We sell pool equipment to owners of private pools through distributors. We need a corded robotic pool cleaner that cleans floor, walls and waterline.

1. Volume: 20,000 a year.
2. Pools: up to 15 m long and 3 m deep, in tile, liner or painted concrete. It must loosen film as well as collect dirt.
3. Travel: at least 12 m/min. It holds a straight line and can turn on the spot beside a wall.
4. Filtering: at least 12 m³/h, down to 5 µm. It holds at least 1.5 litres of debris and drops none when it stops.
5. Owner's care: emptying it and washing its filters takes no tools and no turning over.
6. Supply: our poolside control box gives 24 V DC at 4.5 A (108 W), peaks included. It connects by our 17 m floating cable, 10.5 mm thick, with two power cores and one signal core. The cable must not wind up.
7. Sealing: IP68 at 3 m for everything electrical.
8. Launch and recovery: lowered level, it sinks by itself. One person lifts it out; it may still be full of water, so the lifting point carries 250 N. It empties within 10 seconds.
9. Mass: at most 11 kg dry, without the cable.
10. Storage: at most 500 mm long, 450 mm wide and 400 mm high over the cable entry, loose cable aside.
11. Safety: with covers open or shut, a 12 mm test finger must not reach any moving blade.
12. Maker: a plastics moulder with a hand assembly line. Its moulds can have side slides, but no unscrewing or collapsing cores.

## Design

**What holds it on a wall**

Climbing decides the layout. Weight pulls the robot down the wall, and only what presses it on gives grip. A suction skirt would do that, but it leaks over tile joints. I let the filter pump blow its water out through the top instead, so the jet presses the robot on.

The outlet duct takes a 60 mm impeller with a 15 mm hub, which leaves 2,650 mm². At 12 m³/h the water leaves at 1.26 m/s, and the jet gives 3.33 kg/s × 1.26 m/s = 4.2 N. At 16 m³/h it gives 7.5 N. I aim for the upper figure. Closed-cell floats trim the flooded robot to about 2.5 N, so the rollers need a friction coefficient of about 2.5 / 7.5 = 0.33. At the brief's minimum flow they would need 0.6.

**Two rollers, four halves**

Wheels would need a separately driven brush. Two driven rollers, 90 mm across and 322 mm long, do both jobs: foam sleeves grip, and soft fins are to loosen film.

One drive motor with a clutch would save a gearmotor, but it can't turn the two sides against each other. So each side has its own motor, and each roller is split in the middle. The halves share a 10 mm stainless axle.

A gear train from the middle to a roller 158 mm away would need several wheels running in sandy water. One T5 belt a side does it, from 22 teeth to 44. The drive pulley's top lies only 4.5 mm above the belt's straight top run, so the belt would barely wrap it. Two idlers press the belt down beside it, so that about 100 degrees of wrap, or six teeth, mesh. Eccentric sleeves under the idlers set the tension.

**Torque and shafts**

Each gearmotor takes 0.6 A to give 1 N m at 100 rpm. Its bridge holds it to 0.5 A, or about 0.8 N m. That gives 1.6 N m a side at the rollers, or 1.6 / 0.045 = 36 N at the rim. The climb needs a few newtons, so grip is the limit, and the rest is for foam, seals and cable drag.

With the limit 10% high the motor gives 0.9 N m, and the belt pulls 0.9 / 0.0175 = 51 N. With pretension I allow 120 N on the pulley, 38 mm outside its 608 bearing. That is 4.6 N m, or about 92 MPa in the 8 mm shaft, against a yield point near 205 MPa. Fatigue as it turns is to be tested.

The shaft's flat presses on the pulley's hub with about 22 MPa at its edge, and reverses. The pulley is therefore stainless, metal injection moulded, with a broached D hole. The impeller sees 0.2 N m one way. Glass-filled PP is chosen there, but its hole bears first on a 2 mm waist, so creep is to be tested.

**One dry box**

Three separate motor pods would need leads and seals between them. One box in glass-filled PBT holds both gearmotors, the upright pump motor and the control board. Three shafts, one M12 socket and the motors' twelve screws, on sealing washers, pass its walls. Each shaft has two lip seals outside its bearing, and the lid closes on a 3 mm cord under 14 screws.

At 3 m depth the pressure is 0.03 N/mm², about 0.03 × 275 × 116 = 960 N on a long wall, so ribs stand every 58 mm. Mould draft would tilt the gearmotors. Their lands are milled upright after moulding, and pilot, bearing and seal seats are bored in line.

The pump is limited to 3 A and the bridges to 0.5 A each, and the board must keep each limit within 10%. With 0.03 A for the electronics, that makes at most 1.1 × (3 + 0.5 + 0.5) + 0.03 = 4.43 A. Bridges at 0.7 A could bring it to 4.87 A, more than the control box gives.

**Filters that lift out of the top**

A bag underneath would mean turning the robot over. Two baskets stand fore and aft of the motor box, under lids hinged at the noses. Each has a bottom intake with a rubber flap that shuts when the pump stops.

A basket holds about 1.45 litres, less 0.43 for its two filter frames: some 2 litres in both. Flat filters behind the same windows would give 0.07 m². Pleating brings the four panels to about 0.21 m², so at 12 m³/h water crosses the cloth at 16 mm/s. The frames lift out for washing.

**Air out, water out**

Trapped air would keep it afloat. Small vents in basket covers, chassis posts, spine and handle let it go. All but the handle's also let a little water past the filters, which the brief doesn't allow.

Twenty slots of 32 × 10 mm in the chassis floor give 6,330 mm². Silicone flaps close them under suction and fall open when the robot is lifted. With about 15 litres inside and a mean outflow near 4 l/s, it empties in about 4 seconds, the baskets aside.

Those 15 litres also explain the lifting load: (9.5 + 15) × 9.81 = 240 N. The handle is a hollow ABS hoop of two welded halves with 2.5 mm walls. Its grip sees at most 250 × 0.365 / 4 = 23 N m. Squeezed O-rings in the hubs hold it where it is set.

**What moulding asks of the pieces**

At 20,000 a year the body's large pieces are moulded in ABS. Without unscrewing cores there are no moulded threads, so thread-forming stainless screws go into cored bosses. Slides form the chassis' side plates. The roller cores part along their axis, so the barrel needs no draft and the sleeves grip evenly. Most wearing pieces are acetal or polyethylene running in water. Axles are turned from bright bar, and floats, flaps and gaskets are cut from sheet, plank, tube or profile.

Motors, bearings, seals, belts, sockets, cable gland and screws are bought.

**Cable**

The cable enters the spine beside the outlet through a spiral gland and ends at the M12 plug on the box. A toothed clamp over the plug takes its pull. A bought floating swivel with three slip rings stops it from winding up.

**Assembly and service**

The motor unit is closed on the bench and then lowered into the chassis, where four screws from below hold it. Plug and clamp follow, then baskets, shell, rollers, axles, pulleys, belts, idlers, side covers and handle. Four screws free a side cover and expose a belt. To reach the motor unit, the gland is loosened and both side covers come off; then the shell is unscrewed and slides up the cable.

**Check against the brief**

The model still lacks three changes named below: vents that shut once the air is out, a vent in the handle's front half, and low drains in the baskets.

- Volume: processes suit 20,000 a year.
- Pools and film: wall and waterline climbing to be tested on each surface. The jet weakens as the outlet nears the surface. Whether fins that roll with the foam loosen film is open too; if film stays, they must be stiffer.
- Travel: 100 × 22/44 × π × 0.09 = 14.1 m/min at rated speed. At full current the cable drops about 2.8 V of the 24 V, which leaves some 12.5 m/min, so this is to be tested. Foam flattened by 2 mm would make it 11.9; then the drive pulley needs 23 teeth. Turning on the spot, where the rollers must scrub sideways, and straightness, from encoders and gyroscope: to be tested.
- Flow: to be tested. 58 mm blade pitch at 2,800 rpm would give 26 m³/h without slip or the cloth's resistance.
- 5 µm: missed for a small share. The cloth is of that grade, but I estimate that about 3% of the flow slips through the vents. Before release, the vents must be made to shut once the air is out, and sinking tested with them. At the spine the suction draws water in against the air's way, so a soft flap may do. In basket covers and posts the water follows the air, so something there must float shut. Its size, and whether it seals on grit, have to be worked out.
- Debris: met, about 2 litres. Holding it when stopped: to be tested.
- Owner's care: met, as lids, baskets and filter frames open or lift out by hand, from above.
- Supply: at most 4.43 A by calculation, with every limit 10% high. That leaves only 0.07 A to spare, so it is to be tested. The bridges' low limits cost roller torque, of which there is more than grip can use, and leave the jet its flow.
- Cable twist: to be tested.
- IP68 at 3 m: to be tested under pressure.
- Sinking: to be tested. If the handle is set 75 to 90 degrees back at launch, it can hold some 200 cm³ of air, 2 N of lift, until it is moved. That leaves 0.5 N to sink it, so the front half needs a vent. The full 2.5 N are only 0.25 kg, so the floats must be trimmed to the weighed robot.
- 250 N lift: to be tested, above all the welds at the hubs.
- Emptying: missed for about half a litre, which stays in the baskets below their windows. Each basket needs a low drain, covered with the same cloth. The rest takes about 4 seconds by calculation, without the baskets. They drain only through their cloth, so it is to be tested with the flaps and dirty filters.
- Mass: about 9.5 kg, to be confirmed on the scales.
- Storage: met, about 440 × 405 × 336 mm with the handle folded.
- Test finger: kept out by size, as the duct's openings are 11 mm high, and the grille's gaps at most 10.5 mm. To be tested with the finger pressed in, since the duct's slender ring and the grille's vanes can bend.
- Maker: no moulded threads; the toolmaker has to confirm that slides free every piece.

design.py (build123d, millimetres) builds the pieces and their assembly, and ends with product, the parts list, where each made piece names the folder of its shop programs. Its other words: bodies: what moves as one, the first standing still; joins: how the copies of a body hold; joints: a tree, each at 0 in the pose drawn; after: joints that move first; holds_by: the pair that keeps a setting, or hand, or load; couples: gears, screws, belts and cables; rolls: how it runs on the floor; cables: drawn only; order: each copy with the way it comes from, and how far; show: about six seconds of the product at work; comes_out: pulls right out; along: threaded on before the wire is fixed; in_place: wound, tied or threaded where it sits; limbs: a latch, tab or flap that bends as part of its piece; yearly: how many are made in a year; spec: the ratings, loads, sizes and flows of such a product; drives: what moves each axis. Part 1 of 3:

FILE: design.py
"""Corded robotic pool cleaner: two split rollers with a belt drive each side, an axial pump and two filter baskets."""

import math
from functools import cache

from build123d import *


BOTH = (-1, 1)
WALL, THIN_WALL, DRAFT = 3, 2.5, 1
SEAM, CEMENT = 0.8, 0.1
CORNER, ROOT = 0.5, 0.25  # inside radii as shares of the wall: between two walls, and at the root of a rib or boss
SHUT_OFF = 3.5  # the lean of an edge along which the halves of a mould shut on each other

# Thread-forming screws ISO 7049 in A4: pilot and clearance holes
PILOT, CLEAR, BOSS_D = 3.3, 4.6, 8.6
BOX_PILOT, BOX_CLEAR, BOX_BOSS_D = 2.8, 3.9, 7.6
WASHER_D, WASHER_T = 15, 1.2  # ISO 7093, size 5

# Shell: creases from the skirt to the crown, each as the spline poles of one quarter, from the nose to the side
SKIRT_Z, CROWN_Z = 96, 226
SKIRT = [(x, y, SKIRT_Z) for x, y in ((0, 191), (61, 188), (124, 176), (168, 155), (169.5, 130), (169.5, 60), (169.5, 0))]
WAIST = [(0, 183, 121), (60, 180, 125), (120, 171, 141), (154, 150, 163), (162, 117, 180), (165, 56, 207), (165, 0, 212)]
SHOULDER = [(0, 171, 146), (58, 168, 150), (114, 160, 165), (143, 139, 186), (149, 107, 203), (150, 53, 222), (150, 0, 225)]
VALLEY = [(0, 145, 182), (45, 142, 184), (85, 134, 190), (107, 120, 201), (113, 90, 215), (115, 46, 228), (116, 0, 231)]
RIDGE_FOOT = [(0, 140, 197), (40, 138, 199), (74, 131, 202), (92, 121, 207), (97, 90, 222), (103, 46, 234), (104, 0, 236)]
RIDGE_OUTER = [(0, 135, 207), (38, 133, 208), (69, 126, 211), (84, 117, 215), (88, 88, 228), (93, 46, 239), (94, 0, 241)]
RIDGE_INNER = [(0, 110, 221), (28, 108, 222), (52, 103, 223), (64, 98, 225), (68, 73, 232), (71, 42, 239), (72, 0, 240)]
PANEL = [(0, 94, 221), (25, 92, 221), (45, 89, 222), (55, 86, 223), (56, 66, 230), (59, 41, 235), (60, 0, 236)]
CROWN = [(x, y, CROWN_Z) for x, y in ((0, 60), (14, 60), (26, 58), (33, 55), (35, 42), (40, 22), (41, 0))]
CREASES = [SKIRT, WAIST, SHOULDER, VALLEY, RIDGE_FOOT, RIDGE_OUTER, RIDGE_INNER, PANEL, CROWN]
# V facets in the side walls: the deep corner, the two upper corners, the low tip
FACETS = [((151, 0, 223), (165, -25, 207), (165, 25, 207), (168, 0, 166)),
          ((150, 50, 219), (164, 29, 207), (163, 69, 198), (168, 52, 166)),
          ((146, 101, 202), (163, 73, 196), (156, 125, 175), (167, 104, 138))]
SPINE_Y = 44
LID_EDGE = (0.78, 0.78, 0.68, 0.42, 0.3, 0.28, 0.28)  # share of the way from shoulder to valley
NOTCH_X, NOTCH_W, NOTCH_Y, NOTCH_END, NOTCH_Z = 122, 26, 34, 50, 212
OUTLET_D, GRILLE_D, GRILLE_H, GRILLE_VANES = 66, 72, 6, 16
GLAND_X, GLAND_Z, GLAND_BOSS_D, GLAND_THREAD = -62, 241, 38, 20
STRIPE_END, STRIPE_SLANT = (106, 201), 39
STRIPE_PEGS = [(0, 173, 122), *[(s * x, y, z) for s in BOTH for x, y, z in ((60, 169.5, 130), (130, 155, 151), (149, 134, 168))]]
PEG_D, PEG_L, PEG_PLAY, FAR_PEG_PLAY = 2.8, 28, 0.4, 1  # the middle peg locates a stripe, the others have room for its shrinkage
TRIM_LAND, TRIM_PEGS = 1.3, [(0, 124, 200), (-79, 70, 220.5), (79, 70, 220.5)]
POST_X, POST_Y, POST_Z = 148, 80, 186
POSTS = [(sx * POST_X, sy * POST_Y) for sx in BOTH for sy in BOTH]
LEDGE_TOP, LEDGE_UNDER, LEDGE_REACH = 2.55, 4.4, 4  # the lids' seat, under their surface
SPINE_BLEED_X, SPINE_BLEED_Z, SPINE_BLEED = 82, 224.5, (5, 7, 10)  # the air under the spine's humps leaves by slots in its rims
TRIM_SETBACK = 0.8  # the seam at the trims' ends is wide enough for that air to bubble out

# Lids: gooseneck hinge under the nose, snap hook at the spine
PIVOT_Y, PIVOT_Z, PIVOT_D = 157, 154, 5
HINGE_W, HINGE_T, TRUNNION_X, KEEPER_AT = 36, 4, 25, (29.5, 153)
HINGE_SCREW, HINGE_TAB_Z = (11, 124), 189
HOOK_Z, HOOK_W, HOOK_T, BARB, BARB_RAMP = 207, 14, 1.8, 1.2, 35
LID_SWING, LATCH_BEND = 84, 5
GATE_STUB = (0, 141, 173)  # takes the sprue under the nose

# Handle: poles (x, reach) of the edges of its face, from the grip to the hub
HUB_X, HUB_Z, HUB_D, HUB_LENGTH = 171, 192, 37, 25
HANDLE_OUTER = [(0, 255), (50, 255), (88, 255), (134, 241), (178, 208), (188, 160), (188, 80), (188, 8)]
HANDLE_INNER = [(0, 220), (48, 220), (84, 220), (122, 214), (161, 193), (172, 152), (177, 80), (177, 8)]
HANDLE_CHAMFERS = [(4, 11), (4, 11), (4, 11), (5, 11), (5, 9), (5, 7), (4.5, 5), (4, 4)]  # inside and outside the face
HANDLE_CHORD, HANDLE_BOW, HANDLE_HALF = 245, 22, 13.5
HANDLE_LEAN, HANDLE_FOLDED, HANDLE_FORWARD, ARM_TILT = 48, 115, -95, 15
ARM_X, TONGUE_NECK, TONGUE_END = (HANDLE_INNER[-1][0] + HANDLE_OUTER[-1][0]) / 2, 28, 37
JOURNAL_D, JOURNAL_SEAT, SLEEVE_LENGTH, FRICTION_GAP = 20, 3, 12, 2.3
HANDLE_VENTS = [(s * x, z) for s in BOTH for x, z in ((ARM_X, 48), (60, 238))]  # the handle floods through these
GRIP_BLEED_X, GRIP_BLEED_D = 30, 8  # its air leaves by two notches in the seam on top of the grip
KEY_R, KEY_W = 8.2, 2.2  # ribs that keep the journal from turning

# Rollers: each is split in the middle, between two rows of fins, so that both sides bear alike and the robot turns on the spot
ROLLER_Y, ROLLER_Z, ROLLER_D, ROLLER_END = 156, 45, 90, 161
BRUSH_START, BRUSH_END, BRUSH_ROOT_D = -39, 119, 67
FIN_ROWS, FIN_LENGTH, FIN_GAP, FIN_T = 16, 37, 3, 2
CORE_D, CORE_WALL, CORE_RIBS, CORE_RIB_H, CORE_GAP = 60, 2.2, 6, 1.8, 0.3
PLUG_D, PLUG_WEB, PLUG_DEPTH = 68, 2, 14
ROLLER_FLOAT, ROLLER_FLOAT_X = (55, 15, 125), 18  # outside, bore, length
AXLE_D, AXLE_END, CLIP_X, CLIP_GROOVE_D, CLIP_GROOVE_W = 10, 192, 182, 8, 1.3  # DIN 6799 size 8
STUB_D, STUB_AF, STUB_END, BUSH_D, BUSH_SEAT_X = 17, 14.4, 145, 22, 177
END_PLAY, LUG_W = 0.8, 3

# Belt drive, T5 profile to DIN 7721 but for the belts' backs
BELT_PITCH, BELT_X, BELT_W, BELT_BACK, BELT_TOOTH, PITCH_LINE = 5, 169, 16, 1, 1.2, 0.42
ROLLER_TEETH, DRIVE_TEETH, FLANGE_D, FLANGE_T = 44, 22, 73, 1.5
DRIVE_Z, IDLER_Y, IDLER_Z, IDLER_D = 67, 42, 70, 32
SLEEVE_D, ECCENTRIC, POST_AF, PLATE_RIB_X = 18, 1.5, 11, 168.3  # six settings of an eccentric sleeve tension the belt
IDLER_POST_Y, POST_NOSE_D, POST_NOSE_L = IDLER_Y - ECCENTRIC, 9, 6  # the side cover holds each post by its nose
IDLER_TOP, IDLER_END = BELT_W + 1.9, BELT_X + BELT_W + 3.8
IDLER_POSTS = [(s * IDLER_POST_Y, IDLER_Z) for s in BOTH]

# Side covers
COVER_X, COVER_RIM_X, COVER_EDGE_X, TIP_R, TIP_ANGLE = 202.5, 189.5, 187.6, 31, 47
ARCH = [(0, 169), (50, 160), (100, 133), (142, 100)]
FOOT_RISE, FOOT_CREASE_RISE, FOOT_FLAT_Y = 6, 12, 105  # the lower edge and the crease over it arch from tip to tip
PLEAT_PITCH, PLEAT_FOOT_Z, PLEAT_TOP_Z, PLEAT_DEPTHS = 51, 44, 175, (12, 13, 17.5)
COVER_SCREWS = [(s * y, z) for s in BOTH for y, z in ((112, 97), (90, 48))]
COVER_SEAT_X, WHEEL_POST_X, WHEEL_POST_D, WHEEL_R, WHEEL_RIBS = 188, 185.4, 15, 27, 24
WINDOW_FROM, WINDOW_TO = -88, 52
FLOAT_X, FLOAT_T, FLOAT_PEG_D, FLOAT_PEGS = 173, 12, 7, [(-25.5, 120), (25.5, 120)]

# Chassis
FLOOR_Z, TUB_FOOT_Y, TUB_TOP_Y, SIDE_X, EAR_R = 13, 97, 119, 165.5, 26
INTAKE_Y, INTAKE_L, INTAKE_W, INTAKE_H = 74.5, 160, 22, 9.2
DRAIN_X, DRAIN_SLOT, DRAIN_YS = 142, (32, 10), (6.25, 18.75, 31.25, 49.75, 62.25)
DRAIN_FLAP_X, DRAIN_FLAP, DRAIN_SCREW_X, FLAP_T, COLLAR_H = 135, (52, 141), 117, 1.5, 1.3
DRAIN_AT = [(sx * DRAIN_SCREW_X, sy * IDLER_POST_Y) for sx in BOTH for sy in BOTH]
SLOT_R, GUSSET_X, FLOOR_RIB_X = 19, 143, 108  # the motor unit drops into a slot in each side plate
POST_BLEED_R, POST_BLEED = 6, (4, 3)  # the hollow posts flood: their air leaves beside the screws' heads
NOSE_FLOAT, NOSE_Y, NOSE_PEG_X = (250, 36, 32), 144, 90
BOX_FLOAT, BOX_FLOAT_AT = (48, 52, 88), (136, 71, 45)  # on the chassis' posts, under the box's flange
SKID_X, SKID_D, SKID_L, SKID_PIN_D, SKID_PIN_L = 52, 20, 24, 4, 40

# Sealed motor unit
BOX_X, BOX_Y, BOX_FLOOR_Z, BOX_TOP_Z, BOX_WALL, BOX_LID_T = 137.5, 38, 30, 146, 3.5, 4
BOX_FLANGE, FLANGE_H, BOX_SCREW_OUT, CORD_D = 11.5, 4.2, 6.5, 3
BOX_RIBS = range(-116, 117, 58)
BOX_SCREWS = [(x, s * (BOX_Y + BOX_SCREW_OUT)) for s in BOTH for x in BOX_RIBS] + [(s * (BOX_X + BOX_SCREW_OUT), y) for s in BOTH for y in (-26, 26)]
BOX_FEET = [(sx * 100, sy * 24) for sx in BOTH for sy in BOTH]
MOTOR_FACE_X, MOTOR_PCD, FLAT_LENGTH = 132.3, 42, 18
BEARING_BORE, SHAFT_PLAY = 8, 0.02  # the shafts are ground to 8 f7, so that a bearing slips over them
SHAFT_D, SHAFT_FLAT = BEARING_BORE - SHAFT_PLAY, 7 - SHAFT_PLAY
DRIVE_SHAFT_END, PUMP_SHAFT_END, HUB_SHORT = 185, 198, 0.1  # each end washer seats on its shaft, and keeps the hub without crushing it
BEARING_D, SEAL_D, RING_W, SEAT_FLOOR, PAD_T = 22, 24, 7, 3, 6  # bearing 608; lip seals 8 x 24 x 7, DIN 3760, in a bore 24 H8
PILOT_SEAT_D, SEAT_D, SEAL_FLOOR, SEAL_TOP = 16, 21.95, 10.5, 25.5  # the seats of pilot, bearing and seals are bored in one set-up
MOTOR_PILOT_D = PILOT_SEAT_D - SHAFT_PLAY  # 16 f7 in 16 H7 sets each motor's shaft in line with the bearing in front of it
IMPELLER_D, IMPELLER_HUB_D, BLADES, BLADE_ANGLE, BLADE_PITCH, BLADE_T = 60, 15, 3, 84, 58, 2.4
DUCT_FOOT_Z, DUCT_MOUTH_Z, DUCT_TOP_Z, DUCT_SCREW_R, DUCT_SCREW_ANGLE = 158, 174, 220, 46, 35
DUCT_FOOT_T, FINGER_GAP = 3.4, 11
DUCT_SCREWS = [(sx * DUCT_SCREW_R * math.cos(math.radians(DUCT_SCREW_ANGLE)), sy * DUCT_SCREW_R * math.sin(math.radians(DUCT_SCREW_ANGLE))) for sx in BOTH for sy in BOTH]
CLAMP_Z, CLAMP_H, CLAMP_POST_Y, CLAMP_SCREW_X, CLAMP_T = 194, 16, 20, 11.5, 3  # the cable's anchor, over the plug
BOARD_X, BOARD_Z, BOARD_L, BOARD_W, BOARD_T, BOARD_R = -86, 120, 88, 58, 1.6, 3  # it hangs under the lid, parts downward
BOARD_HOLES = [(sx * 39.5, sy * 24.5) for sx in BOTH for sy in BOTH]
BOARD_PLUGS = {"supply": (-22, 19), "pump": (36, 12), "left": (-3, -23), "right": (21, -23)}

# Filter baskets
BASKET_Z, BASKET_FLOOR_Z, BASKET_TOP_Z, BASKET_WALL = FLOOR_Z + WALL, 28, 175.2, 2
BASKET_FOOT, BASKET_MOUTH = (102, 57, 95), (106, 55, 123)  # half length, inner and outer y
GASKET_T, GASKET_W, GASKET_SQUEEZE = 4, 4.1, 1.2
BASKET_COVER_Z = BASKET_TOP_Z + GASKET_T - GASKET_SQUEEZE
LEDGE_W, LEDGE_H, COVER_HOOK_W, SEAT_Z = 5, 11, 17, 36
TAB_L, TAB_OUT = 10, 2.2  # a tab on the rim takes the gate, clear of the gasket, and keys the cover
THROAT_L, THROAT_W = INTAKE_L - 2.6, INTAKE_W - 2.6
FLAP_WEB, FLAP_LEAF, FLAP_SWING = 0.7, 2, 80
FRAME_L, FRAME_H, FRAME_D, FRAME_WALL, FRAME_FLANGE, FRAME_Z = 194, 110, 10, 1.8, 1.5, 60
PLEATS, PLEAT_STEP, PLEAT_H, MEDIA_T, MEDIA_R = 31, 6, 8.3, 0.5, 0.5  # four panels filter through 0.21 m2
GRIP_Y, GRIP_TOP_Z = 80, 219.3  # the shut lid bears on it, and presses the basket on its gasket
COVER_BLEED_X, COVER_BLEED_D = 90, 4  # the air above the filters leaves through the cover, so that the robot sinks

SWIVEL_AT, SWIVEL_D, CABLE_D = (-10, 242), 54, 10.5


def polar(radius, angle):
    return radius * math.cos(math.radians(angle)), radius * math.sin(math.radians(angle))


def slope(angle):
    return math.tan(math.radians(angle))


def level(z, way=1):
    """A level plane that looks up or down."""
    return Plane((0, 0, z), (1, 0, 0), (0, 0, way))


def side(x, way=1):
    """An upright plane across the rollers that looks outward on the right (1) or on the left (-1)."""
    return Plane((way * x, 0, 0), (0, way, 0), (way, 0, 0))


def turned(*corners, on=Plane.XY, mode=Mode.ADD):
    """Revolves a section of (radius, height) corners about the plane's axis."""
    with BuildSketch(Plane(on.origin, on.x_dir, -on.y_dir)) as section:
        Polygon(*corners, align=None)
    return revolve(section.sketch, Axis(on.origin, on.z_dir), mode=mode)


def pins(plane, spots, d, length, draft=DRAFT, mode=Mode.ADD):
    """Round bosses or holes of diameter d on the plane, which narrow by their draft."""
    stand = (Align.CENTER, Align.CENTER, Align.MIN)
    with Locations(*[plane.location * Pos(*spot) for spot in spots]):
        if draft:
            return Cone(d / 2, d / 2 - length * slope(draft), length, align=stand, mode=mode)
        return Cylinder(d / 2, length, align=stand, mode=mode)


def holes(plane, spots, d, depth, draft=0):
    return pins(plane, spots, d, depth, draft, Mode.SUBTRACT)


def pilots(plane, spots, depth, d=PILOT):
    """Cored holes for thread-forming screws."""
    return holes(plane, spots, d + 0.1, depth, 0.5)


def pad(plane, at, length, width, height, draft=DRAFT, radius=0, mode=Mode.ADD):
    """An oblong pad or pocket on the plane, which narrows by its draft."""
    with BuildSketch(plane) as outline:
        with Locations(at):
            RectangleRounded(length, width, radius) if radius else Rectangle(length, width)
    return extrude(outline.sketch, height, taper=draft, mode=mode)


def prism(plane, corners, length, draft=0, both=False, mode=Mode.ADD):
    with BuildSketch(plane) as outline:
        Polygon(*corners, align=None)
    return extrude(outline.sketch, length, dir=plane.z_dir, taper=draft, both=both, mode=mode)


def lying_in(plane, edges):
    """Those of the edges that lie in the plane."""
    return [edge for edge in edges if all(abs(plane.to_local_coords(edge @ t).Z) < 0.001 for t in (0, 0.3, 1))]


def rings(part, *places):
    """The circular edges of a turned part at the given (radius, z)."""
    return [edge for edge in part.edges().filter_by(GeomType.CIRCLE) if any(math.dist((edge.radius, edge.arc_center.Z), place) < 0.01 for place in places)]


def roots(part, plane):
    """The edges round all that stands on the part's face in the plane."""
    return lying_in(plane, [edge for face in part.faces() for wire in face.inner_wires() for edge in wire.edges()])


def between(a, b, share):
    """The poles that lie a share of the way from one crease to another."""
    shares = share if isinstance(share, tuple) else [share] * len(a)
    return [Vector(p) + (Vector(q) - Vector(p)) * s for p, q, s in zip(a, b, shares)]


def raised(crease, rise):
    return [Vector(p) + Vector(0, 0, rise) for p in crease]


def flat(crease, z, size=1):
    return [Vector(Vector(p).X * size, Vector(p).Y * size, z) for p in crease]


def normals(lower, upper):
    """Outward normals of the band between two creases, pole by pole."""
    mid = between(lower, upper, 0.5)
    ways = [Vector(1, 0, 0), *(b - a for a, b in zip(mid, mid[2:])), Vector(0, -1, 0)]
    return [(Vector(q) - Vector(p)).cross(way).normalized() for p, q, way in zip(lower, upper, ways)]


def proud(lower, upper, share, height):
    """A line on the band between two creases, set off from it by height."""
    return [p + n * height for p, n in zip(between(lower, upper, share), normals(lower, upper))]


def sunk(creases, depth):
    """The creases of the surface that lies depth under the given ones, mitred; the last stays level."""
    bands = [normals(a, b) for a, b in zip(creases, creases[1:])]
    moved = [[Vector(p) - (m + n) * (depth / (1 + m.dot(n))) for p, m, n in zip(crease, below, above)] for crease, below, above in zip(creases, bands[:1] + bands, bands)]
    return moved + [raised(creases[-1], -depth)]


def spline(poles):
    spans = len(poles) - 3
    return Edge.make_bspline(poles, [0] * 3 + list(range(spans + 1)) + [spans] * 3, 3)


def crease_halves(quarter):
    """The left and the right half of a crease that is symmetric both ways."""
    q = [Vector(p) for p in quarter]
    nose = (q[0] * 2 + q[1]) / 3
    poles = [Vector(0, nose.Y, nose.Z), nose, *q[1:]]
    poles += [Vector(p.X, -p.Y, p.Z) for p in poles[-2::-1]]
    return [spline([Vector(s * p.X, p.Y, p.Z) for p in poles]) for s in BOTH]


def sewn(faces):
    solid = Solid(Shell(faces))
    return solid if solid.volume > 0 else solid.fix()


def skin(creases, ring=False):
    """A solid ruled from crease to crease: level at both ends, or closed on itself as a ring."""
    lines = [crease_halves(c) for c in creases]
    pairs = zip(lines, lines[1:] + lines[:1] * ring)
    faces = [Face.make_surface_from_curves(p, q) for a, b in pairs for p, q in zip(a, b)]
    return sewn(faces + [Face(Wire(lines[k])) for k in (0, -1) if not ring])


def aft_of(y):
    return Solid.make_box(500, 300, 400, Plane((-250, y, 0)))


def facet_cuts(depth):
    """Wedges that cut the V facets into both side walls."""
    wedges = []
    for k, corners in enumerate(FACETS):
        deep, left, right, tip = (Vector(p) for p in corners)
        run = (deep - tip).normalized()
        square = lambda p: (p - tip) - run * (p - tip).dot(run)
        start = tip - run * 14 - Vector(1.25 * depth, 0, 0)
        wedge = Solid.extrude(Face(Wire.make_polygon([start, start + square(left) * 1.6, start + Vector(40, 0, 0) - run * (40 * run.X), start + square(right) * 1.6])), run * ((deep - tip).length + 30))
        pair = [wedge, wedge.mirror(Plane.XZ)] if k else [wedge]
        wedges += pair + [w.mirror(Plane.YZ) for w in pair]
    return wedges


@cache
def shell_form(depth=0):
    """The solid outer form of the shell, or what lies depth under its surface."""
    creases = sunk(CREASES, depth)
    form = skin([flat(creases[0], SKIRT_Z - bool(depth)), *creases[1:]])
    for wedge in facet_cuts(depth):
        form = form.cut(wedge)
    return form


@cache
def lid_room(gap):
    """What the rear lid takes out of the shell: its seat is square to the surface, and the spine's edge upright."""
    edge = tuple(s + gap / (Vector(p) - Vector(q)).length for s, p, q in zip(LID_EDGE, SHOULDER, VALLEY))
    above, below = proud(SHOULDER, VALLEY, edge, 4), proud(SHOULDER, VALLEY, edge, -5)
    return skin([flat(below, 140), below, above, flat(above, 260)]) & aft_of(SPINE_Y + gap)


def finger_notches():
    """Closed pockets that reach from the spine under the lids' corners, for a finger."""
    for sx in BOTH:
        for sy in BOTH:
            pad(level(NOTCH_Z), (sx * NOTCH_X, sy * (NOTCH_Y + NOTCH_END) / 2), NOTCH_W - 1, NOTCH_END - NOTCH_Y, 25, -2, mode=Mode.SUBTRACT)


def lid_seat():
    """The ledge that carries the rear lid and shuts out the pool, and the rim that hangs it on the spine."""
    edge = tuple(s + LEDGE_REACH / (Vector(p) - Vector(q)).length for s, p, q in zip(LID_EDGE, SHOULDER, VALLEY))
    line = proud(SHOULDER, VALLEY, edge, -LEDGE_TOP + 0.3)
    opening = skin([flat(line, 150, 1.02), line, flat(line, 260)]) & aft_of(SPINE_Y + LEDGE_REACH)
    with BuildPart() as pockets:
        for s in BOTH:
            pad(level(NOTCH_Z - THIN_WALL), (s * NOTCH_X, (NOTCH_Y + NOTCH_END) / 2), NOTCH_W + 3, NOTCH_END - NOTCH_Y + 4, 25, -2)
    with BuildPart() as rim:
        prism(side(0), [(SPINE_Y, 214), (SPINE_Y - 0.3, 242), (SPINE_Y - 2.8, 242), (SPINE_Y - 2.5, 214)], NOTCH_X, both=True)
        add(pockets.part - aft_of(SPINE_Y - 2))  # under the spine, the pockets' walls rise into it
        add(shell_form(0.5), mode=Mode.INTERSECT)
    with BuildPart() as seat:
        add(lid_room(-3) & aft_of(SPINE_Y - 2))
        add(opening, mode=Mode.SUBTRACT)
        pad(level(130), (0, PIVOT_Y - 10), HINGE_W + 4, 30, 60, mode=Mode.SUBTRACT)
        pad(level(130), (0, SPINE_Y + 3), HOOK_W + 6, 10, 110, mode=Mode.SUBTRACT)
        add(pockets.part)
        add(lid_form(LEDGE_TOP), mode=Mode.INTERSECT)
        add(rim.part)
        add(lid_form(LEDGE_UNDER) - pockets.part, mode=Mode.SUBTRACT)
    return seat.part


def skirt_notches(mode):
    """Room in the skirt for the chassis' upper bosses"""
    for s in BOTH:
        for y, z in COVER_SCREWS[::2]:
            prism(side(SIDE_X - 5, s), [(y - 6, SKIRT_Z - 1), (y + 6, SKIRT_Z - 1), (y + 5.5, z + 5.5), (y - 5.5, z + 5.5)], 12, mode=mode)


def spine_bleeds(mode):
    """Slots through the spine's rims, from under its humps into the lids' seams."""
    for sx in BOTH:
        for sy in BOTH:
            pad(level(SPINE_BLEED_Z), (sx * SPINE_BLEED_X, sy * (SPINE_Y - WALL)), *SPINE_BLEED, SHUT_OFF, mode=mode)


def make_shell():
    gland, room, seat = Plane((GLAND_X, 0, GLAND_Z)), lid_room(-SEAM / 2), lid_seat()
    with BuildPart() as inside:
        pins(level(POST_Z), POSTS, BOSS_D, 40, -DRAFT)
        pilots(level(POST_Z), POSTS, 40)
        slot_floor = level(PIVOT_Z - PIVOT_D / 2 - 0.2)
        for sx in BOTH:
            for sy in BOTH:
                pins(slot_floor, [(sx * KEEPER_AT[0], sy * KEEPER_AT[1])], BOSS_D - 1, 24, -0.5)
                pad(slot_floor, (sx * (TRUNNION_X - 2.8), sy * (PIVOT_Y + 1)), 3.6, 13, 24, -0.5)
                pad(slot_floor, (sx * (TRUNNION_X - 3), sy * PIVOT_Y), 6.4, PIVOT_D + 0.3, PIVOT_D + 0.4, 0.5, mode=Mode.SUBTRACT)
                pilots(slot_floor, [(sx * KEEPER_AT[0], sy * KEEPER_AT[1])], 12.5)
            pad(level(HOOK_Z), (0, sx * (SPINE_Y - 1.5)), HOOK_W + 8, 2, 20, -DRAFT)
        turned((35.2, 213), (37.2, 213), (37.5, CROWN_Z), (34.9, CROWN_Z))
        add(shell_form(WALL / 2), mode=Mode.INTERSECT)
    with BuildPart() as bosses:
        turned((0, 0), (GLAND_BOSS_D / 2 - 1, 0), (GLAND_BOSS_D / 2, -1), (GLAND_BOSS_D / 2 + 0.2, -18), (0, -18), on=gland)
        for s in BOTH:
            face = side(HUB_X, s).shift_origin((s * HUB_X, 0, HUB_Z))
            turned((0, -22), (20.5, -22), (19.5, -0.6), (18.9, 0), (0, 0), on=face)
            turned((13, 0), (16.7, 0), (16.4, -22), (13.3, -22), on=face, mode=Mode.SUBTRACT)
            turned((0, 0), (JOURNAL_D / 2 + 0.4, 0), (JOURNAL_D / 2 + 0.05, -0.5), (JOURNAL_D / 2 + 0.05, -JOURNAL_SEAT), (9.8, -22), (4.5, -22), (4.2, -JOURNAL_SEAT), (0, -JOURNAL_SEAT), on=face, mode=Mode.SUBTRACT)
            for k in BOTH:
                pad(face.reverse().offset(0.4), (k * (KEY_R + 1.4), 0), 2.8, KEY_W, 20, -0.5)
            for size in ((JOURNAL_D + 1, KEY_W - 0.2), (KEY_W - 0.2, JOURNAL_D + 1)):
                pad(face.reverse().offset(JOURNAL_SEAT), (0, 0), *size, 18, -0.5)
        add(shell_form(WALL / 2), mode=Mode.SUBTRACT)
    with BuildPart() as shell:
        add(shell_form())
        add(shell_form(WALL), mode=Mode.SUBTRACT)
        add(inside.part)
        add(bosses.part)
        add([room, room.mirror(Plane.XZ)], mode=Mode.SUBTRACT)
        add([seat, seat.mirror(Plane.XZ)])
        finger_notches()
        skirt_notches(Mode.SUBTRACT)
        spine_bleeds(Mode.SUBTRACT)
        for s in BOTH:
            holes(side(HUB_X - JOURNAL_SEAT - 9.7, s), [(0, HUB_Z)], PILOT, 10)
        for pegs, play in ((STRIPE_PEGS[:1], PEG_PLAY), (STRIPE_PEGS[1:], FAR_PEG_PLAY)):
            holes(level(-6), [(x, s * y, z) for s in BOTH for x, y, z in pegs], PEG_D + play - 0.1, PEG_L + 6, -0.5)
        turned((0, 1), (GLAND_THREAD / 2 + 0.2, 1), (GLAND_THREAD / 2 + 0.2, -WALL), (15.8, -WALL), (16.1, -18), (0, -18), on=gland, mode=Mode.SUBTRACT)
        holes(level(CROWN_Z - 5), [(0, 0)], OUTLET_D + 0.3, 10)
        pad(level(CROWN_Z - WALL - 1), (OUTLET_D / 2, 0), 3, LUG_W + 0.4, 6, 0, mode=Mode.SUBTRACT)  # for the grille's key
    return shell.part


LID_CREASES = [SHOULDER, VALLEY, raised(RIDGE_FOOT, -TRIM_LAND), raised(PANEL, -TRIM_LAND), CROWN]


@cache
def lid_form(depth=0):
    creases = sunk(LID_CREASES, depth)
    return skin([flat(creases[0], 120), *creases])


def hook_taper(mode):
    """The room between the sides of a lid's hook, which narrows toward its barb."""
    return pad(level(CROWN_Z + 1, -1), (0, -SPINE_Y), HOOK_W + 1, HOOK_W, 30, SHUT_OFF, mode=mode)


def make_lid():
    """The rear lid, in place."""
    with BuildPart() as bosses:
        spots = [(s * HINGE_SCREW[0], HINGE_SCREW[1]) for s in BOTH]
        pins(level(HINGE_TAB_Z), spots, BOSS_D - 0.6, 22, -DRAFT)
        pilots(level(HINGE_TAB_Z), spots, 11.5)
        pins(Plane.XY, [GATE_STUB], 3, 15, -DRAFT)
        add(lid_form(THIN_WALL / 2), mode=Mode.INTERSECT)
    with BuildPart() as lid:
        add(lid_form())
        add(lid_form(THIN_WALL), mode=Mode.SUBTRACT)
        add(lid_room(SEAM / 2), mode=Mode.INTERSECT)
        add(bosses.part)
        y, tip = SPINE_Y + SEAM / 2, SPINE_Y - 0.5 - BARB
        low = HOOK_Z - 0.1 - BARB * slope(BARB_RAMP)
        with BuildPart():  # snap hook with a ramp each way
            prism(side(0), [(y + 0.05, CROWN_Z - 1), (y - 0.2, low + (y - 0.2 - tip) * slope(BARB_RAMP)), (tip, low), (tip, low - 0.6), (y + 0.4, low - 4.5), (y + HOOK_T - 0.2, low - 4.5), (y + HOOK_T + 0.3, CROWN_Z - 1)], HOOK_W, both=True)
            hook_taper(Mode.INTERSECT)
        holes(level(195), [(x, y) for x, y, _ in TRIM_PEGS], 3.3, 45)
    return lid.part


def trim_section(depth=None):
    """The creases of the raised U round its section; with a depth, those of a surface in its wall."""
    foot, panel = raised(RIDGE_FOOT, CEMENT - TRIM_LAND), raised(PANEL, CEMENT - TRIM_LAND)
    top = [RIDGE_FOOT, RIDGE_OUTER, RIDGE_INNER, PANEL]
    if depth:
        return sunk(top, depth)[1:3]
    return [foot, *top, panel, between(foot, panel, 0.86), *sunk(top, 2)[2:0:-1], between(foot, panel, 0.09)]


def make_lid_trim():
    with BuildPart() as trim:
        add(skin(trim_section(), ring=True))
        add(aft_of(SPINE_Y + SEAM / 2 + TRIM_SETBACK), mode=Mode.INTERSECT)
        fillet([trim.edges().sort_by_distance(half @ 0.25)[0] for crease in trim_section(2) for half in crease_halves(crease)], 2)  # inside its two ridges
        with BuildPart():  # pegs
            pins(Plane.XY, TRIM_PEGS, 2.95, 16, -0.5)
            add(shell_form(1), mode=Mode.INTERSECT)
    return trim.part


def stripe_section():
    return [proud(WAIST, SHOULDER, share, height) for share, height in ((0, 0.15), (0, 1.3), (0.27, 3.2), (0.99, 2), (0.99, 0.15))]


def make_stripe():
    y, z = STRIPE_END
    with BuildPart() as stripe:
        add(skin(stripe_section(), ring=True))
        prism(side(0), [(y - 20 * slope(STRIPE_SLANT), z + 20), (y + 60 * slope(STRIPE_SLANT), z - 60), (y + 60 * slope(STRIPE_SLANT), 100), (220, 100), (220, z + 20)], 200, both=True, mode=Mode.INTERSECT)
        with BuildPart():  # pegs
            pins(Plane.XY, STRIPE_PEGS, PEG_D, PEG_L, -0.5)
            low, high = proud(WAIST, SHOULDER, -0.3, 1), proud(WAIST, SHOULDER, 1.3, 1)
            add(skin([flat(low, 100), low, high, flat(high, 240)]), mode=Mode.INTERSECT)
    return stripe.part


def cover_outline(x, arch_inset, tip_inset, rise=FOOT_RISE):
    """The outline of a side cover at x: an arch, two round tips and a foot that rises between them."""
    radius = TIP_R - tip_inset
    dy, dz = polar(radius, TIP_ANGLE)
    rim = [Vector(0, y, z) for y, z in ARCH] + [Vector(0, ROLLER_Y, ROLLER_Z) + Vector(0, *polar(TIP_R, TIP_ANGLE))]
    ways = [Vector(0, 1, 0), *((b - a).normalized() for a, b in zip(rim, rim[2:]))]
    insets = [arch_inset, arch_inset, arch_inset, (arch_inset + tip_inset) / 2]
    half = [(p.Y + w.Z * i, p.Z - w.Y * i) for p, w, i in zip(rim, ways, insets)] + [(ROLLER_Y + dy, ROLLER_Z + dz)]
    points = [(x, -y, z) for y, z in half[:0:-1]] + [(x, y, z) for y, z in half]
    along = polar(1, 90 - TIP_ANGLE)
    arch = Edge.make_spline(points, [(0, along[0], along[1]), (0, along[0], -along[1])])
    tips = [Edge.make_three_point_arc((x, s * (ROLLER_Y + dy), ROLLER_Z + dz), (x, s * (ROLLER_Y + radius), ROLLER_Z), (x, s * ROLLER_Y, ROLLER_Z - radius)) for s in (1, -1)]
    poles = [(ROLLER_Y, 0), (ROLLER_Y - 17, 0), (FOOT_FLAT_Y + 17, 0.8 * rise), (FOOT_FLAT_Y - 17, rise), (FOOT_FLAT_Y / 3, rise)]
    foot = spline([Vector(x, s * y, ROLLER_Z - radius + z) for s in (1, -1) for y, z in poles[::s]])
    return [arch, tips[0], foot, tips[1]]


@cache
def cover_form(depth=0, rim_r=0):
    """The solid form of the right side cover, or what lies depth under its surface; rim_r rounds the crease of its rim."""
    rings = [cover_outline(160 - depth, depth - 0.8, depth - 0.8), cover_outline(COVER_RIM_X - 0.45 * depth, depth, depth), cover_outline(COVER_X + 1 - depth, 22 + 0.3 * depth, 17 + 0.3 * depth, FOOT_CREASE_RISE)]
    form = sewn([Face.make_surface_from_curves(p, q) for a, b in zip(rings, rings[1:]) for p, q in zip(a, b)] + [Face(Wire(rings[k])) for k in (0, -1)])
    if rim_r:
        form = form.fillet(rim_r, lying_in(side(COVER_RIM_X - 0.45 * depth), form.edges()))
    top, pleats = COVER_X - 1.1 * depth, []
    for z, share in ((0, 0), (PLEAT_FOOT_Z, 0), (PLEAT_TOP_Z, 1)):
        line = [(top - (0.5 + share * PLEAT_DEPTHS[abs(k) // 2]) * (k % 2 == 0), k * PLEAT_PITCH / 2, z) for k in range(-5, 6)]
        pleats.append(Wire.make_polygon([(150, -220, z), (top, -220, z), *line, (top, 220, z), (150, 220, z)]))
    return form & Solid.make_loft(pleats, ruled=True)


COVER_CUTBACK = [(140, -10), (COVER_EDGE_X, -10), (COVER_EDGE_X, 84), (170.2, 92), (167.3, 180), (140, 180)]  # x, z: room for belt and shell
WHEEL_FACE = [(WHEEL_R, 189.4), (14.5, 199)]  # radius, x


def make_side_cover():
    """The right side cover, in place."""
    tips = [(s * ROLLER_Y, ROLLER_Z) for s in BOTH]
    with BuildPart() as inside:
        pins(side(COVER_SEAT_X), COVER_SCREWS, 13, 16, -DRAFT)
        pins(side(FLOAT_X), FLOAT_PEGS, FLOAT_PEG_D, 30, -0.5)
        holes(side(FLOAT_X), FLOAT_PEGS, FLOAT_PEG_D - 3, 30, 0.5)
        for y, z in IDLER_POSTS:  # a socket holds the post, and keeps the sleeve on it
            r = POST_NOSE_D / 2
            turned((r + 0.6, 0.1), (r + 2.2, 0.1), (r + 2.35, 16), (r - 0.08, 16), (r + 0.05, 0.6), on=side(IDLER_END).shift_origin((IDLER_END, y, z)))
        add(cover_form(THIN_WALL / 2), mode=Mode.INTERSECT)
    with BuildPart() as cover:
        add(cover_form())
        add(cover_form(THIN_WALL, THIN_WALL), mode=Mode.SUBTRACT)
        prism(Plane.XZ, COVER_CUTBACK, 220, both=True, mode=Mode.SUBTRACT)
        add(inside.part)
        holes(side(COVER_SEAT_X + THIN_WALL), COVER_SCREWS, 9, 14, -DRAFT)
        holes(side(COVER_SEAT_X), COVER_SCREWS, CLEAR, THIN_WALL)
        for s, (y, z) in zip(BOTH, tips):
            axis = side(0).shift_origin((0, y, z))
            turned((0, 180), (WHEEL_R + 0.7, 180), *[(r + 0.6, x + 0.4) for r, x in WHEEL_FACE], (0, WHEEL_FACE[1][1] + 0.4), on=axis, mode=Mode.SUBTRACT)
            turned((0, WHEEL_POST_X), (WHEEL_POST_D / 2 - 0.7, WHEEL_POST_X), (WHEEL_POST_D / 2 - 0.2, WHEEL_POST_X + 0.5), (WHEEL_POST_D / 2, 201), (0, 201), on=axis)
            turned((0, WHEEL_POST_X - 1), (AXLE_D / 2 + 0.6, WHEEL_POST_X), (AXLE_D / 2 + 0.2, WHEEL_POST_X + 0.6), (AXLE_D / 2 + 0.1, AXLE_END + 0.4), (3.9, AXLE_END + 0.4), (4, COVER_X - 1), (6, COVER_X + 0.5), (0, COVER_X + 0.5), on=axis, mode=Mode.SUBTRACT)
            with BuildSketch(side(186).shift_origin((186, y, z))):
                Circle(WHEEL_R + 1.1)
                Circle(10.5, mode=Mode.SUBTRACT)
                Polygon((0, 0), *[(s * u, v) for u, v in (polar(60, a) for a in (WINDOW_FROM, -20, WINDOW_TO))][::s], align=None, mode=Mode.INTERSECT)
            extrude(amount=20, mode=Mode.SUBTRACT)
    return cover.part


def make_corner_wheel():
    """Ribbed cone; z = 0 at its back."""
    back = COVER_EDGE_X + 0.2
    (r0, z0), (r1, z1) = [(r, x - back) for r, x in WHEEL_FACE]
    bore, hub = WHEEL_POST_D / 2 + 0.2, WHEEL_POST_X + 0.1 - back
    with BuildPart() as wheel:
        turned((bore, hub), (bore + 2, hub), (bore + 2.2, z1 - 2.5), (r1 - 2.4, z1 - 2.5), (r0 - 2.6, 0), (r0, 0), (r0, z0), (r1, z1), (bore + 0.15, z1))
        with BuildPart(mode=Mode.SUBTRACT):
            turned((r0 + 1, z0 - 1.2), (r0 - 0.4, z0 - 0.8), (r1 - 1.4, z1), (r1 - 1.4, z1 + 1), (r0 + 1, z1 + 1))
            with BuildSketch():
                with PolarLocations(0, WHEEL_RIBS):
                    Polygon(polar(11, -3), polar(30, -3), polar(30, 3), polar(11, 3), align=None)
            extrude(amount=z1 + 1, mode=Mode.INTERSECT)
    return wheel.part


def handle_line(edge, chamfer, depth, lift):
    """A line along the hoop: beyond the inner (0) or outer (1) edge of its face by a share of the chamfer, less depth; lift off the parting."""
    poles = []
    for (xi, zi), (xo, zo), widths in zip(HANDLE_INNER, HANDLE_OUTER, HANDLE_CHAMFERS):
        bow = [-4 * HANDLE_BOW * z / HANDLE_CHORD * (1 - z / HANDLE_CHORD) for z in (zi, zo)]
        share = edge + (2 * edge - 1) * (chamfer * widths[edge] - depth) / math.hypot(xo - xi, zo - zi)
        poles.append(Vector(xi, bow[0] + lift, zi) + Vector(xo - xi, bow[1] - bow[0], zo - zi) * share)
    return spline([Vector(-p.X, p.Y, p.Z) for p in poles[:0:-1]] + poles)


def hoop(section):
    """A solid along the hoop with a section of (edge, chamfer, depth, lift) corners."""
    lines = [handle_line(*corner) for corner in section]
    ends = [Face(Wire.make_polygon([line @ t for line in lines])) for t in (0, 1)]
    return sewn([Face.make_surface_from_curves(a, b) for a, b in zip(lines, lines[1:] + lines[:1])] + ends)


def handle_section(way, depth, start=0.03):
    """Corners of one half's outside, or of what lies depth under it, from the inner to the outer lip."""
    flank = [(1, depth, way * start), (1, 0.6 + depth, way * (HANDLE_HALF - 5 - 0.5 * depth)), (0, 0.4 * depth, way * (HANDLE_HALF - depth))]
    return [(0, *corner) for corner in flank] + [(1, *corner) for corner in flank[::-1]]


def hub_room(way):
    """Where a half of the handle ends on the hubs' barrels."""
    with BuildPart() as room:
        with BuildSketch(side(0)):
            with Locations(polar(-way * HUB_D / 2, -way * SHUT_OFF)):
                SlotCenterToCenter(HUB_D, HUB_D + 0.1, rotation=-way * SHUT_OFF)
        extrude(amount=HUB_X + 2 * HUB_LENGTH, both=True)
    return room.part


def grip_bleeds(mode):
    """Half-round notches across the rear half's outer lip."""
    root = handle_line(1, 1, THIN_WALL, 0) @ 0.5
    return pins(level(root.Z - THIN_WALL), [(s * GRIP_BLEED_X, root.Y) for s in BOTH], GRIP_BLEED_D, 3 * THIN_WALL, 0, mode)


def handle_half(way):
    """The front (-1) or rear (1) half of the hollow handle, upright about its pivot."""
    with BuildPart() as ribs:  # keep the hubs' tongues
        for s in BOTH:
            z = TONGUE_NECK - 2.8 + 1.7 * way
            pad(Plane((0, way * 5.7 - z * slope(ARM_TILT), z), (1, 0, 0), (0, way, 0)), (s * ARM_X, 0), 20, 2.2, 12, -DRAFT)
        add(hoop(handle_section(way, THIN_WALL / 2)), mode=Mode.INTERSECT)
    with BuildPart() as half:
        add(hoop(handle_section(way, 0) + handle_section(way, THIN_WALL)[::-1]))
        fillet([half.edges().sort_by_distance(handle_line(*corner) @ 0.5)[0] for corner in handle_section(way, THIN_WALL)[1:-1]], CORNER * THIN_WALL)
        add(ribs.part)
        fillet([edge for edge in half.edges(Select.NEW) if abs(edge.tangent_at(0.5).Z) < 0.5 and edge.length > 0.3], ROOT * THIN_WALL)
        add(hub_room(way), mode=Mode.SUBTRACT)
        if way > 0:
            holes(Plane.XZ.offset(-20), HANDLE_VENTS, 5, 50, 0.5)
            grip_bleeds(Mode.SUBTRACT)
        lip = handle_line(1, 1, 0, 0) @ 0.5
        pad(level(lip.Z - 0.3), (0, lip.Y + 1.3 * way), 10, 2.1, 0.35, 0)  # flat land for the gate
    return half.part


def make_handle_front():
    return handle_half(-1)


def make_handle_back():
    return handle_half(1)


HUB_FOOT_X = HUB_X + 0.05
TONGUE_Z = ARM_X - 5 - HUB_FOOT_X
FLANGE_Z, GATE_FLAT_X = SLEEVE_LENGTH + FRICTION_GAP, 12.7


def make_handle_hub():
    """Barrel with a tongue along +y that is welded in between the handle's halves; z = 0 against the shell."""
    r, bore = HUB_D / 2, JOURNAL_D / 2 + 0.2
    with BuildPart() as hub:
        prism(level(TONGUE_Z), [(5, 16), (5, TONGUE_NECK), (7, TONGUE_NECK), (7, TONGUE_END), (-7, TONGUE_END), (-7, TONGUE_NECK), (-5, TONGUE_NECK), (-5, 16)], 10, DRAFT)
        pad(level(TONGUE_Z + 2.5), (0, (r + TONGUE_END - 1.5) / 2), 5, TONGUE_END - r - 3.5, 8, -DRAFT, mode=Mode.SUBTRACT)
        turned((0, 0), (r - 0.1, 0), (r, TONGUE_Z), (r - 0.2, HUB_LENGTH - 1), (r - 1.2, HUB_LENGTH), (0, HUB_LENGTH))
        turned((0, 0), (bore + 0.5, 0), (bore, 0.5), (bore + 0.1, SLEEVE_LENGTH), (13.3, SLEEVE_LENGTH), (13.4, WALL), (15.6, WALL), (15.9, HUB_LENGTH), (0, HUB_LENGTH), mode=Mode.SUBTRACT)
    return hub.part


def make_hub_bush():
    """The handle's journal, screwed into the shell; its flange squeezes the friction ring. z = 0 as on the hub."""
    r, foot = JOURNAL_D / 2, HUB_X - HUB_FOOT_X - JOURNAL_SEAT
    with BuildPart() as bush:
        turned((CLEAR / 2, foot), (r - 0.6, foot), (r - 0.12, foot + 0.5), (r + 0.04, FLANGE_Z), (13.5, FLANGE_Z), (13.5, FLANGE_Z + 2), (13, FLANGE_Z + 2.5), (7.3, FLANGE_Z + 2.5), (7, foot + 3.8), (CLEAR / 2, foot + 3.8))
        for k in BOTH:
            pad(level(foot), (k * (KEY_R + 1.4), 0), 3.2, KEY_W + 0.1, JOURNAL_SEAT - 0.2, 0, mode=Mode.SUBTRACT)
        pad(level(FLANGE_Z), (GATE_FLAT_X + 1, 0), 2, JOURNAL_D, WALL, 0, mode=Mode.SUBTRACT)  # a flat keeps the gate's vestige off the cap
    return bush.part


def make_hub_cap():
    """Snaps over the flange of the bush; z = 0 as on the hub."""
    top = HUB_LENGTH + 1.2
    with BuildPart() as cap:
        turned((0, top), (12.5, top - 0.3), (15.3, top - 1.4), (15.45, FLANGE_Z - 1.6), (13.7, FLANGE_Z - 1.6), (13.15, FLANGE_Z - 0.5), (13.15, FLANGE_Z - 0.05), (13.55, FLANGE_Z - 0.05), (13.55, FLANGE_Z + 2.55), (12.8, FLANGE_Z + 2.55), (12.6, top - 2.6), (0, top - 2.3))
    return cap.part


def make_lid_hinge():
    """Gooseneck with two trunnions, for the rear lid, in place."""
    t = HINGE_T
    with BuildPart() as hinge:
        prism(side(0), HINGE_UPPER + HINGE_LOWER[::-1], HINGE_W / 2, both=True)
        chamfer([e for face in hinge.faces().filter_by(Axis.X) for e in face.edges() if e.length > 2 * t], 1.7)
        with Locations((0, PIVOT_Y, PIVOT_Z)):
            Cylinder(PIVOT_D / 2, 2 * TRUNNION_X, rotation=(0, 90, 0))
        chamfer([e for e in hinge.edges().filter_by(GeomType.CIRCLE) if abs(e.center().X) > TRUNNION_X - 0.1], 0.4)
        holes(level(HINGE_TAB_Z - t), [(s * HINGE_SCREW[0], HINGE_SCREW[1]) for s in BOTH], CLEAR, t)
    return hinge.part


HINGE_UPPER = [(PIVOT_Y - 0.9, PIVOT_Z + 1.7), (134.8, 144.5), (132.2, HINGE_TAB_Z), (118, HINGE_TAB_Z)]
HINGE_LOWER = [(PIVOT_Y + 0.9, PIVOT_Z - 1.7), (131, 138.1), (128.3, HINGE_TAB_Z - HINGE_T), (118, HINGE_TAB_Z - HINGE_T)]


def make_grille():
    """Spiral outlet grille; z = 0 on the spine. Its skirt snaps under the spine's wall."""
    r, skirt = GRILLE_D / 2, OUTLET_D / 2
    with BuildSketch() as vane:
        with BuildLine():
            front = ThreePointArc(polar(5.5, -7), polar(19.5, 35), polar(skirt - 0.5, 50))
            back = ThreePointArc(polar(5.5, 7), polar(19.2, 40), polar(skirt - 0.5, 54))
            Line(front @ 0, back @ 0)
            Line(front @ 1, back @ 1)
        make_face()
    with BuildPart() as grille:
        with BuildSketch(level(GRILLE_H - 3)):
            with PolarLocations(0, GRILLE_VANES):
                add(vane.sketch)
        extrude(amount=3, dir=(0, 0, 1))
        turned((skirt - 1.4, GRILLE_H), (r - 0.8, GRILLE_H), (r - 0.1, GRILLE_H - 0.7), (r, 0), (skirt, 0), (skirt, -WALL - 0.7), (skirt - 0.3, -WALL - 2.4), (skirt - 1.25, -WALL - 2.4))
        pad(level(0, -1), (skirt, 0), 2.4, LUG_W, WALL - 0.2, 0)  # key against the jet's swirl
        with BuildPart():  # two barbs
            turned((skirt - 0.5, -WALL - 0.05), (skirt + 0.5, -WALL - 0.05), (skirt + 0.5, -WALL - 0.6), (skirt - 0.5, -WALL - 2.4))
            Box(8, GRILLE_D, 4 * GRILLE_H, mode=Mode.INTERSECT)
        turned((0, GRILLE_H - 3), (7.2, GRILLE_H - 3), (7.2, GRILLE_H), (3.5, GRILLE_H), (3, GRILLE_H - 1), (0, GRILLE_H - 1))
    return grille.part


TUB_SIDE = math.degrees(math.atan2(TUB_TOP_Y - TUB_FOOT_Y, SKIRT_Z - FLOOR_Z))
PLATE_X = SIDE_X - WALL


def tub_section(depth, top):
    """The tub across the rollers, or what lies depth inside it."""
    foot, wall = FLOOR_Z + depth, depth / math.cos(math.radians(TUB_SIDE))
    half = [(TUB_FOOT_Y - wall + (z - FLOOR_Z) * slope(TUB_SIDE), z) for z in (foot, top)]
    return half + [(-y, z) for y, z in half[::-1]]


def plate_wedge(top_x, foot_x, top=110):
    """What lies between the side plates, with their draft."""
    return [(-foot_x, 0), (foot_x, 0), (top_x, top), (-top_x, top)]

def slot_outline(grow=0, top=SKIRT_Z + WALL):
    """The slot in a side plate, round under the drive shaft and flared toward the top."""
    r = SLOT_R + grow
    flare = (top - DRIVE_Z) * slope(2)
    with BuildSketch() as slot:
        with BuildLine():
            ThreePointArc((-r, DRIVE_Z), (0, DRIVE_Z - r), (r, DRIVE_Z))
            Polyline((r, DRIVE_Z), (r + flare, top), (-r - flare, top), (-r, DRIVE_Z))
        make_face()
    return slot.sketch


def make_drive_cradle():
    """Shuts the right side plate's slot, in place, and carries the box's seal boss, so that the belt's pull stays in the plate."""
    back, nose, r = PLATE_X - 0.4, MOTOR_FACE_X + SEAL_TOP, SEAL_D / 2 + 2.85
    axis = side(0).shift_origin((0, 0, DRIVE_Z))
    with BuildPart() as cradle:
        extrude(side(back) * slot_outline(-0.02), SIDE_X - back, dir=(1, 0, 0), taper=0.6)
        turned((r - 0.05, back), (r + 2.6, back), (r + 2.45, nose - 8), (r + 0.65, nose - 8), (r + 0.15, nose - 7.5), on=axis)
        fillet(roots(cradle, side(back)) + [cradle.edges().sort_by_distance((back, 0, DRIVE_Z))[0]], CORNER * THIN_WALL)
        extrude(side(back) * (slot_outline(3) - slot_outline(-2.4, SKIRT_Z + 2 * WALL)), 2.2, dir=(-1, 0, 0))
        pad(side(SIDE_X), (0, SKIRT_Z + WALL / 2), 2 * SLOT_R + 1.8, WALL - 0.2, 0.7, 3)
        for angle in (90, 210, 330):  # three ribs stop on the boss and keep the seals in
            pad(Plane((back, 0, DRIVE_Z), (0, *polar(1, angle)), (-1, 0, 0)), (r - 1.6, 0), 4.4, 2, back - nose - 0.1)
        holes(side(back), [(0, DRIVE_Z)], BEARING_BORE + 1, 4, -DRAFT)
    return cradle.part


def post_bleeds(mode):
    """A notch in the top of each post, down to its bore."""
    for x, y in POSTS:
        pad(level(POST_Z - WALL), (x - math.copysign(POST_BLEED_R, x), y), *POST_BLEED, 2 * WALL, -DRAFT, mode=mode)


def make_chassis():
    deck_top, floor_top = SKIRT_Z + WALL, FLOOR_Z + WALL
    rollers = [(s * ROLLER_Y, ROLLER_Z) for s in BOTH]
    noses = [(sx * NOSE_PEG_X, sy * NOSE_Y) for sx in BOTH for sy in BOTH]
    in_floor = level(floor_top - 1)
    with BuildPart() as ribs:
        for sy in BOTH:
            pad(in_floor, (0, sy * IDLER_POST_Y), 2 * PLATE_X + 2, 3, 11, 0.5)
            for sx in BOTH:
                pad(in_floor, (sx * FLOOR_RIB_X, sy * (IDLER_POST_Y + 35)), 2.4, 70, 13)
                pad(in_floor, (sx * (GUSSET_X + PLATE_X + 2) / 2, sy * IDLER_POST_Y), PLATE_X + 2 - GUSSET_X, 3, SKIRT_Z - floor_top + 1, 0.5)  # behind each idler
        prism(side(0), tub_section(WALL / 2, 110), SIDE_X, both=True, mode=Mode.INTERSECT)
    with BuildPart() as bay:
        prism(side(0), tub_section(WALL, 110), SIDE_X, both=True)
        prism(Plane.XZ, plate_wedge(PLATE_X + 0.3, PLATE_X - 0.7), 200, both=True, mode=Mode.INTERSECT)
        fillet(bay.edges().filter_by_position(Axis.Z, FLOOR_Z, SKIRT_Z), CORNER * WALL)
    with BuildPart() as outside:  # the room round tub and deck, between the side plates
        prism(Plane.XZ, plate_wedge(PLATE_X - 0.7, PLATE_X + 0.3), 200, both=True)
        pad(level(SKIRT_Z), (0, 0), 400, 400, WALL, 0, mode=Mode.SUBTRACT)
        prism(side(0), tub_section(0, SKIRT_Z), SIDE_X, both=True, mode=Mode.SUBTRACT)
        fillet(lying_in(level(FLOOR_Z), outside.edges().filter_by(Axis.X)), (1 + CORNER) * WALL)
        fillet(outside.edges().filter_by_position(Axis.Y, -TUB_TOP_Y - 1, TUB_TOP_Y + 1).filter_by_position(Axis.Z, FLOOR_Z + 2 * WALL, SKIRT_Z), CORNER * WALL)
    with BuildPart() as chassis:
        with BuildSketch(side(0)):
            Polygon((TUB_FOOT_Y, FLOOR_Z), (ROLLER_Y + 3, ROLLER_Z - EAR_R + 0.2), (ROLLER_Y + 16, ROLLER_Z + 20.4), (128, deck_top), (-128, deck_top), (-ROLLER_Y - 16, ROLLER_Z + 20.4), (-ROLLER_Y - 3, ROLLER_Z - EAR_R + 0.2), (-TUB_FOOT_Y, FLOOR_Z), align=None)
            with Locations(*rollers):
                Circle(EAR_R)
            with Locations(*COVER_SCREWS[::2]):
                Circle(5.2)
        extrude(amount=SIDE_X, both=True)
        add(outside.part, mode=Mode.SUBTRACT)
        with BuildPart():  # the skirt closes on the deck's edge
            pad(level(SKIRT_Z), (0, 0), 400, 400, WALL, 0)
            add(shell_form(WALL + 0.15), mode=Mode.INTERSECT)
        add(bay.part, mode=Mode.SUBTRACT)
        add(ribs.part)
        fillet([edge for edge in chassis.edges(Select.NEW) if edge.length > 2 * WALL], ROOT * WALL)
        with BuildPart():
            for x, y in POSTS:  # a driver reaches the shell's screws from below, between the rollers
                turned((0, floor_top - 1), (10.3, floor_top - 1), (7.3, POST_Z + 2), (5.4, POST_Z + 2), (4.5, POST_Z), (0, POST_Z), on=Plane((x, y, 0)))
            for s in BOTH:  # the intakes' collars and the drain rollers' wells
                pad(in_floor, (0, s * INTAKE_Y), INTAKE_L + 5, INTAKE_W + 5, INTAKE_H + 1, radius=5)
                pad(in_floor, (s * SKID_X, 0), SKID_L + 7, SKID_D + 8, 14, radius=3)
        fillet(chassis.edges(Select.NEW), ROOT * WALL)
        holes(level(FLOOR_Z), POSTS, 15.2, POST_Z - WALL - FLOOR_Z, DRAFT)
        holes(level(POST_Z - WALL), POSTS, CLEAR, WALL)
        post_bleeds(Mode.SUBTRACT)
        for s in BOTH:
            pad(level(FLOOR_Z), (0, s * INTAKE_Y), INTAKE_L + 0.4, INTAKE_W + 0.4, WALL + INTAKE_H, radius=2.8, mode=Mode.SUBTRACT)
            keepers = [(s * SKID_X + k * (SKID_PIN_L / 2 + 4), 0) for k in BOTH]  # the slots of the drain roller's pin, and the bosses of the keeping screws
            pad(level(floor_top), (s * SKID_X, 0), SKID_PIN_L + 6, 9, 3.6)
            pins(level(floor_top), keepers, BOSS_D, 11.5)
            pad(level(FLOOR_Z), (s * SKID_X, 0), SKID_L + 1.4, SKID_D + 2.6, 13.2, radius=1, mode=Mode.SUBTRACT)
            pad(level(FLOOR_Z), (s * SKID_X, 0), SKID_PIN_L + 0.6, SKID_PIN_D + 0.2, SKID_PIN_D + 0.1, mode=Mode.SUBTRACT)
            pilots(level(FLOOR_Z), keepers, 12.6)
        pins(level(floor_top), DRAIN_AT, BOSS_D, 10.5)
        pins(level(FLOOR_Z - COLLAR_H), [*DRAIN_AT, (0, 0)], BOSS_D - 0.6, COLLAR_H, 0)  # the flaps' collars, and a pad for the sprue
        pilots(level(FLOOR_Z - COLLAR_H), DRAIN_AT, 12.8)
        with BuildSketch(level(FLOOR_Z)):
            with Locations(*[(sx * DRAIN_X, sy * y) for sx in BOTH for sy in BOTH for y in DRAIN_YS]):
                RectangleRounded(*DRAIN_SLOT, 2)
        extrude(amount=WALL, mode=Mode.SUBTRACT)
        holes(level(FLOOR_Z), BOX_FEET, CLEAR, WALL)
        pins(level(deck_top), noses, BOSS_D + 0.4, NOSE_FLOAT[2], 0.5)
        pilots(level(deck_top + NOSE_FLOAT[2], -1), [(x, -y) for x, y in noses], NOSE_FLOAT[2])
        for s in BOTH:
            face = side(SIDE_X, s)
            pins(face, rollers, BUSH_D + 6.4, BUSH_SEAT_X - SIDE_X)
            pins(face, COVER_SCREWS[1::2], BOSS_D + 0.4, COVER_SEAT_X - SIDE_X)
            for y, z in IDLER_POSTS:
                pad(face, (y, 56), 2.4, 76, PLATE_RIB_X - SIDE_X)
                pad(face, (y * 1.4, z), 66, 2.4, PLATE_RIB_X - SIDE_X)
            fillet([edge for edge in roots(chassis, face) if edge.center().Z < SKIRT_Z - 1], ROOT * WALL)
            holes(side(BUSH_SEAT_X, s).reverse(), [(y, -z) for y, z in rollers], BUSH_D + 0.1, 16, 0.5)
            for y, z in rollers:
                pad(side(BUSH_SEAT_X - LUG_W - 0.3, s), (y, z + BUSH_D / 2 + 1.5), LUG_W + 0.2, 6, 4, -DRAFT, mode=Mode.SUBTRACT)
            pins(face, COVER_SCREWS[::2], BOSS_D + 0.4, COVER_SEAT_X - SIDE_X)
            holes(side(SIDE_X + 1, s), COVER_SCREWS, PILOT, COVER_SEAT_X - SIDE_X, -0.25)
            for y, z in IDLER_POSTS:
                r = POST_NOSE_D / 2
                turned((0, 0), (r, 0), (r - 0.06, POST_NOSE_L - 0.6), (r - 0.6, POST_NOSE_L), (0, POST_NOSE_L), on=side(IDLER_END, s).shift_origin((s * IDLER_END, s * y, z)))
            with BuildSketch(face):
                with Locations(*IDLER_POSTS):
                    RegularPolygon(POST_AF / 2, 6, major_radius=False)
            extrude(amount=IDLER_END - SIDE_X, taper=0.5)
            holes(side(SIDE_X + 1, s), IDLER_POSTS, 4.4, IDLER_END + POST_NOSE_L - SIDE_X, -0.5)
            extrude(side(PLATE_X - 2, s) * slot_outline(), 8, dir=(s, 0, 0), mode=Mode.SUBTRACT)
    return chassis.part


def pitch_radius(teeth):
    return teeth * BELT_PITCH / (2 * math.pi)


def toothed(teeth, z0, z1):
    """A T5 pulley's teeth from z0 to z1, with half a degree of draft."""
    rings = []
    for z in (z0, z1):
        less = (z - z0) * slope(0.5)
        tip = pitch_radius(teeth) - PITCH_LINE - less
        root = tip - BELT_TOOTH - 0.3
        half = lambda width, r: math.degrees((width / 2 + less) / r)
        corners = [polar(r, 360 * k / teeth + way * half(w, r)) for k in range(teeth) for r, w, way in ((tip, 2.96, -1), (root, 1.6, -1), (root, 1.6, 1), (tip, 2.96, 1))]
        rings.append(Wire.make_polygon([(x, y, z) for x, y in corners]))
    return Solid.make_loft(rings, ruled=True)


WEB_X = BUSH_SEAT_X + FLANGE_T + 0.3
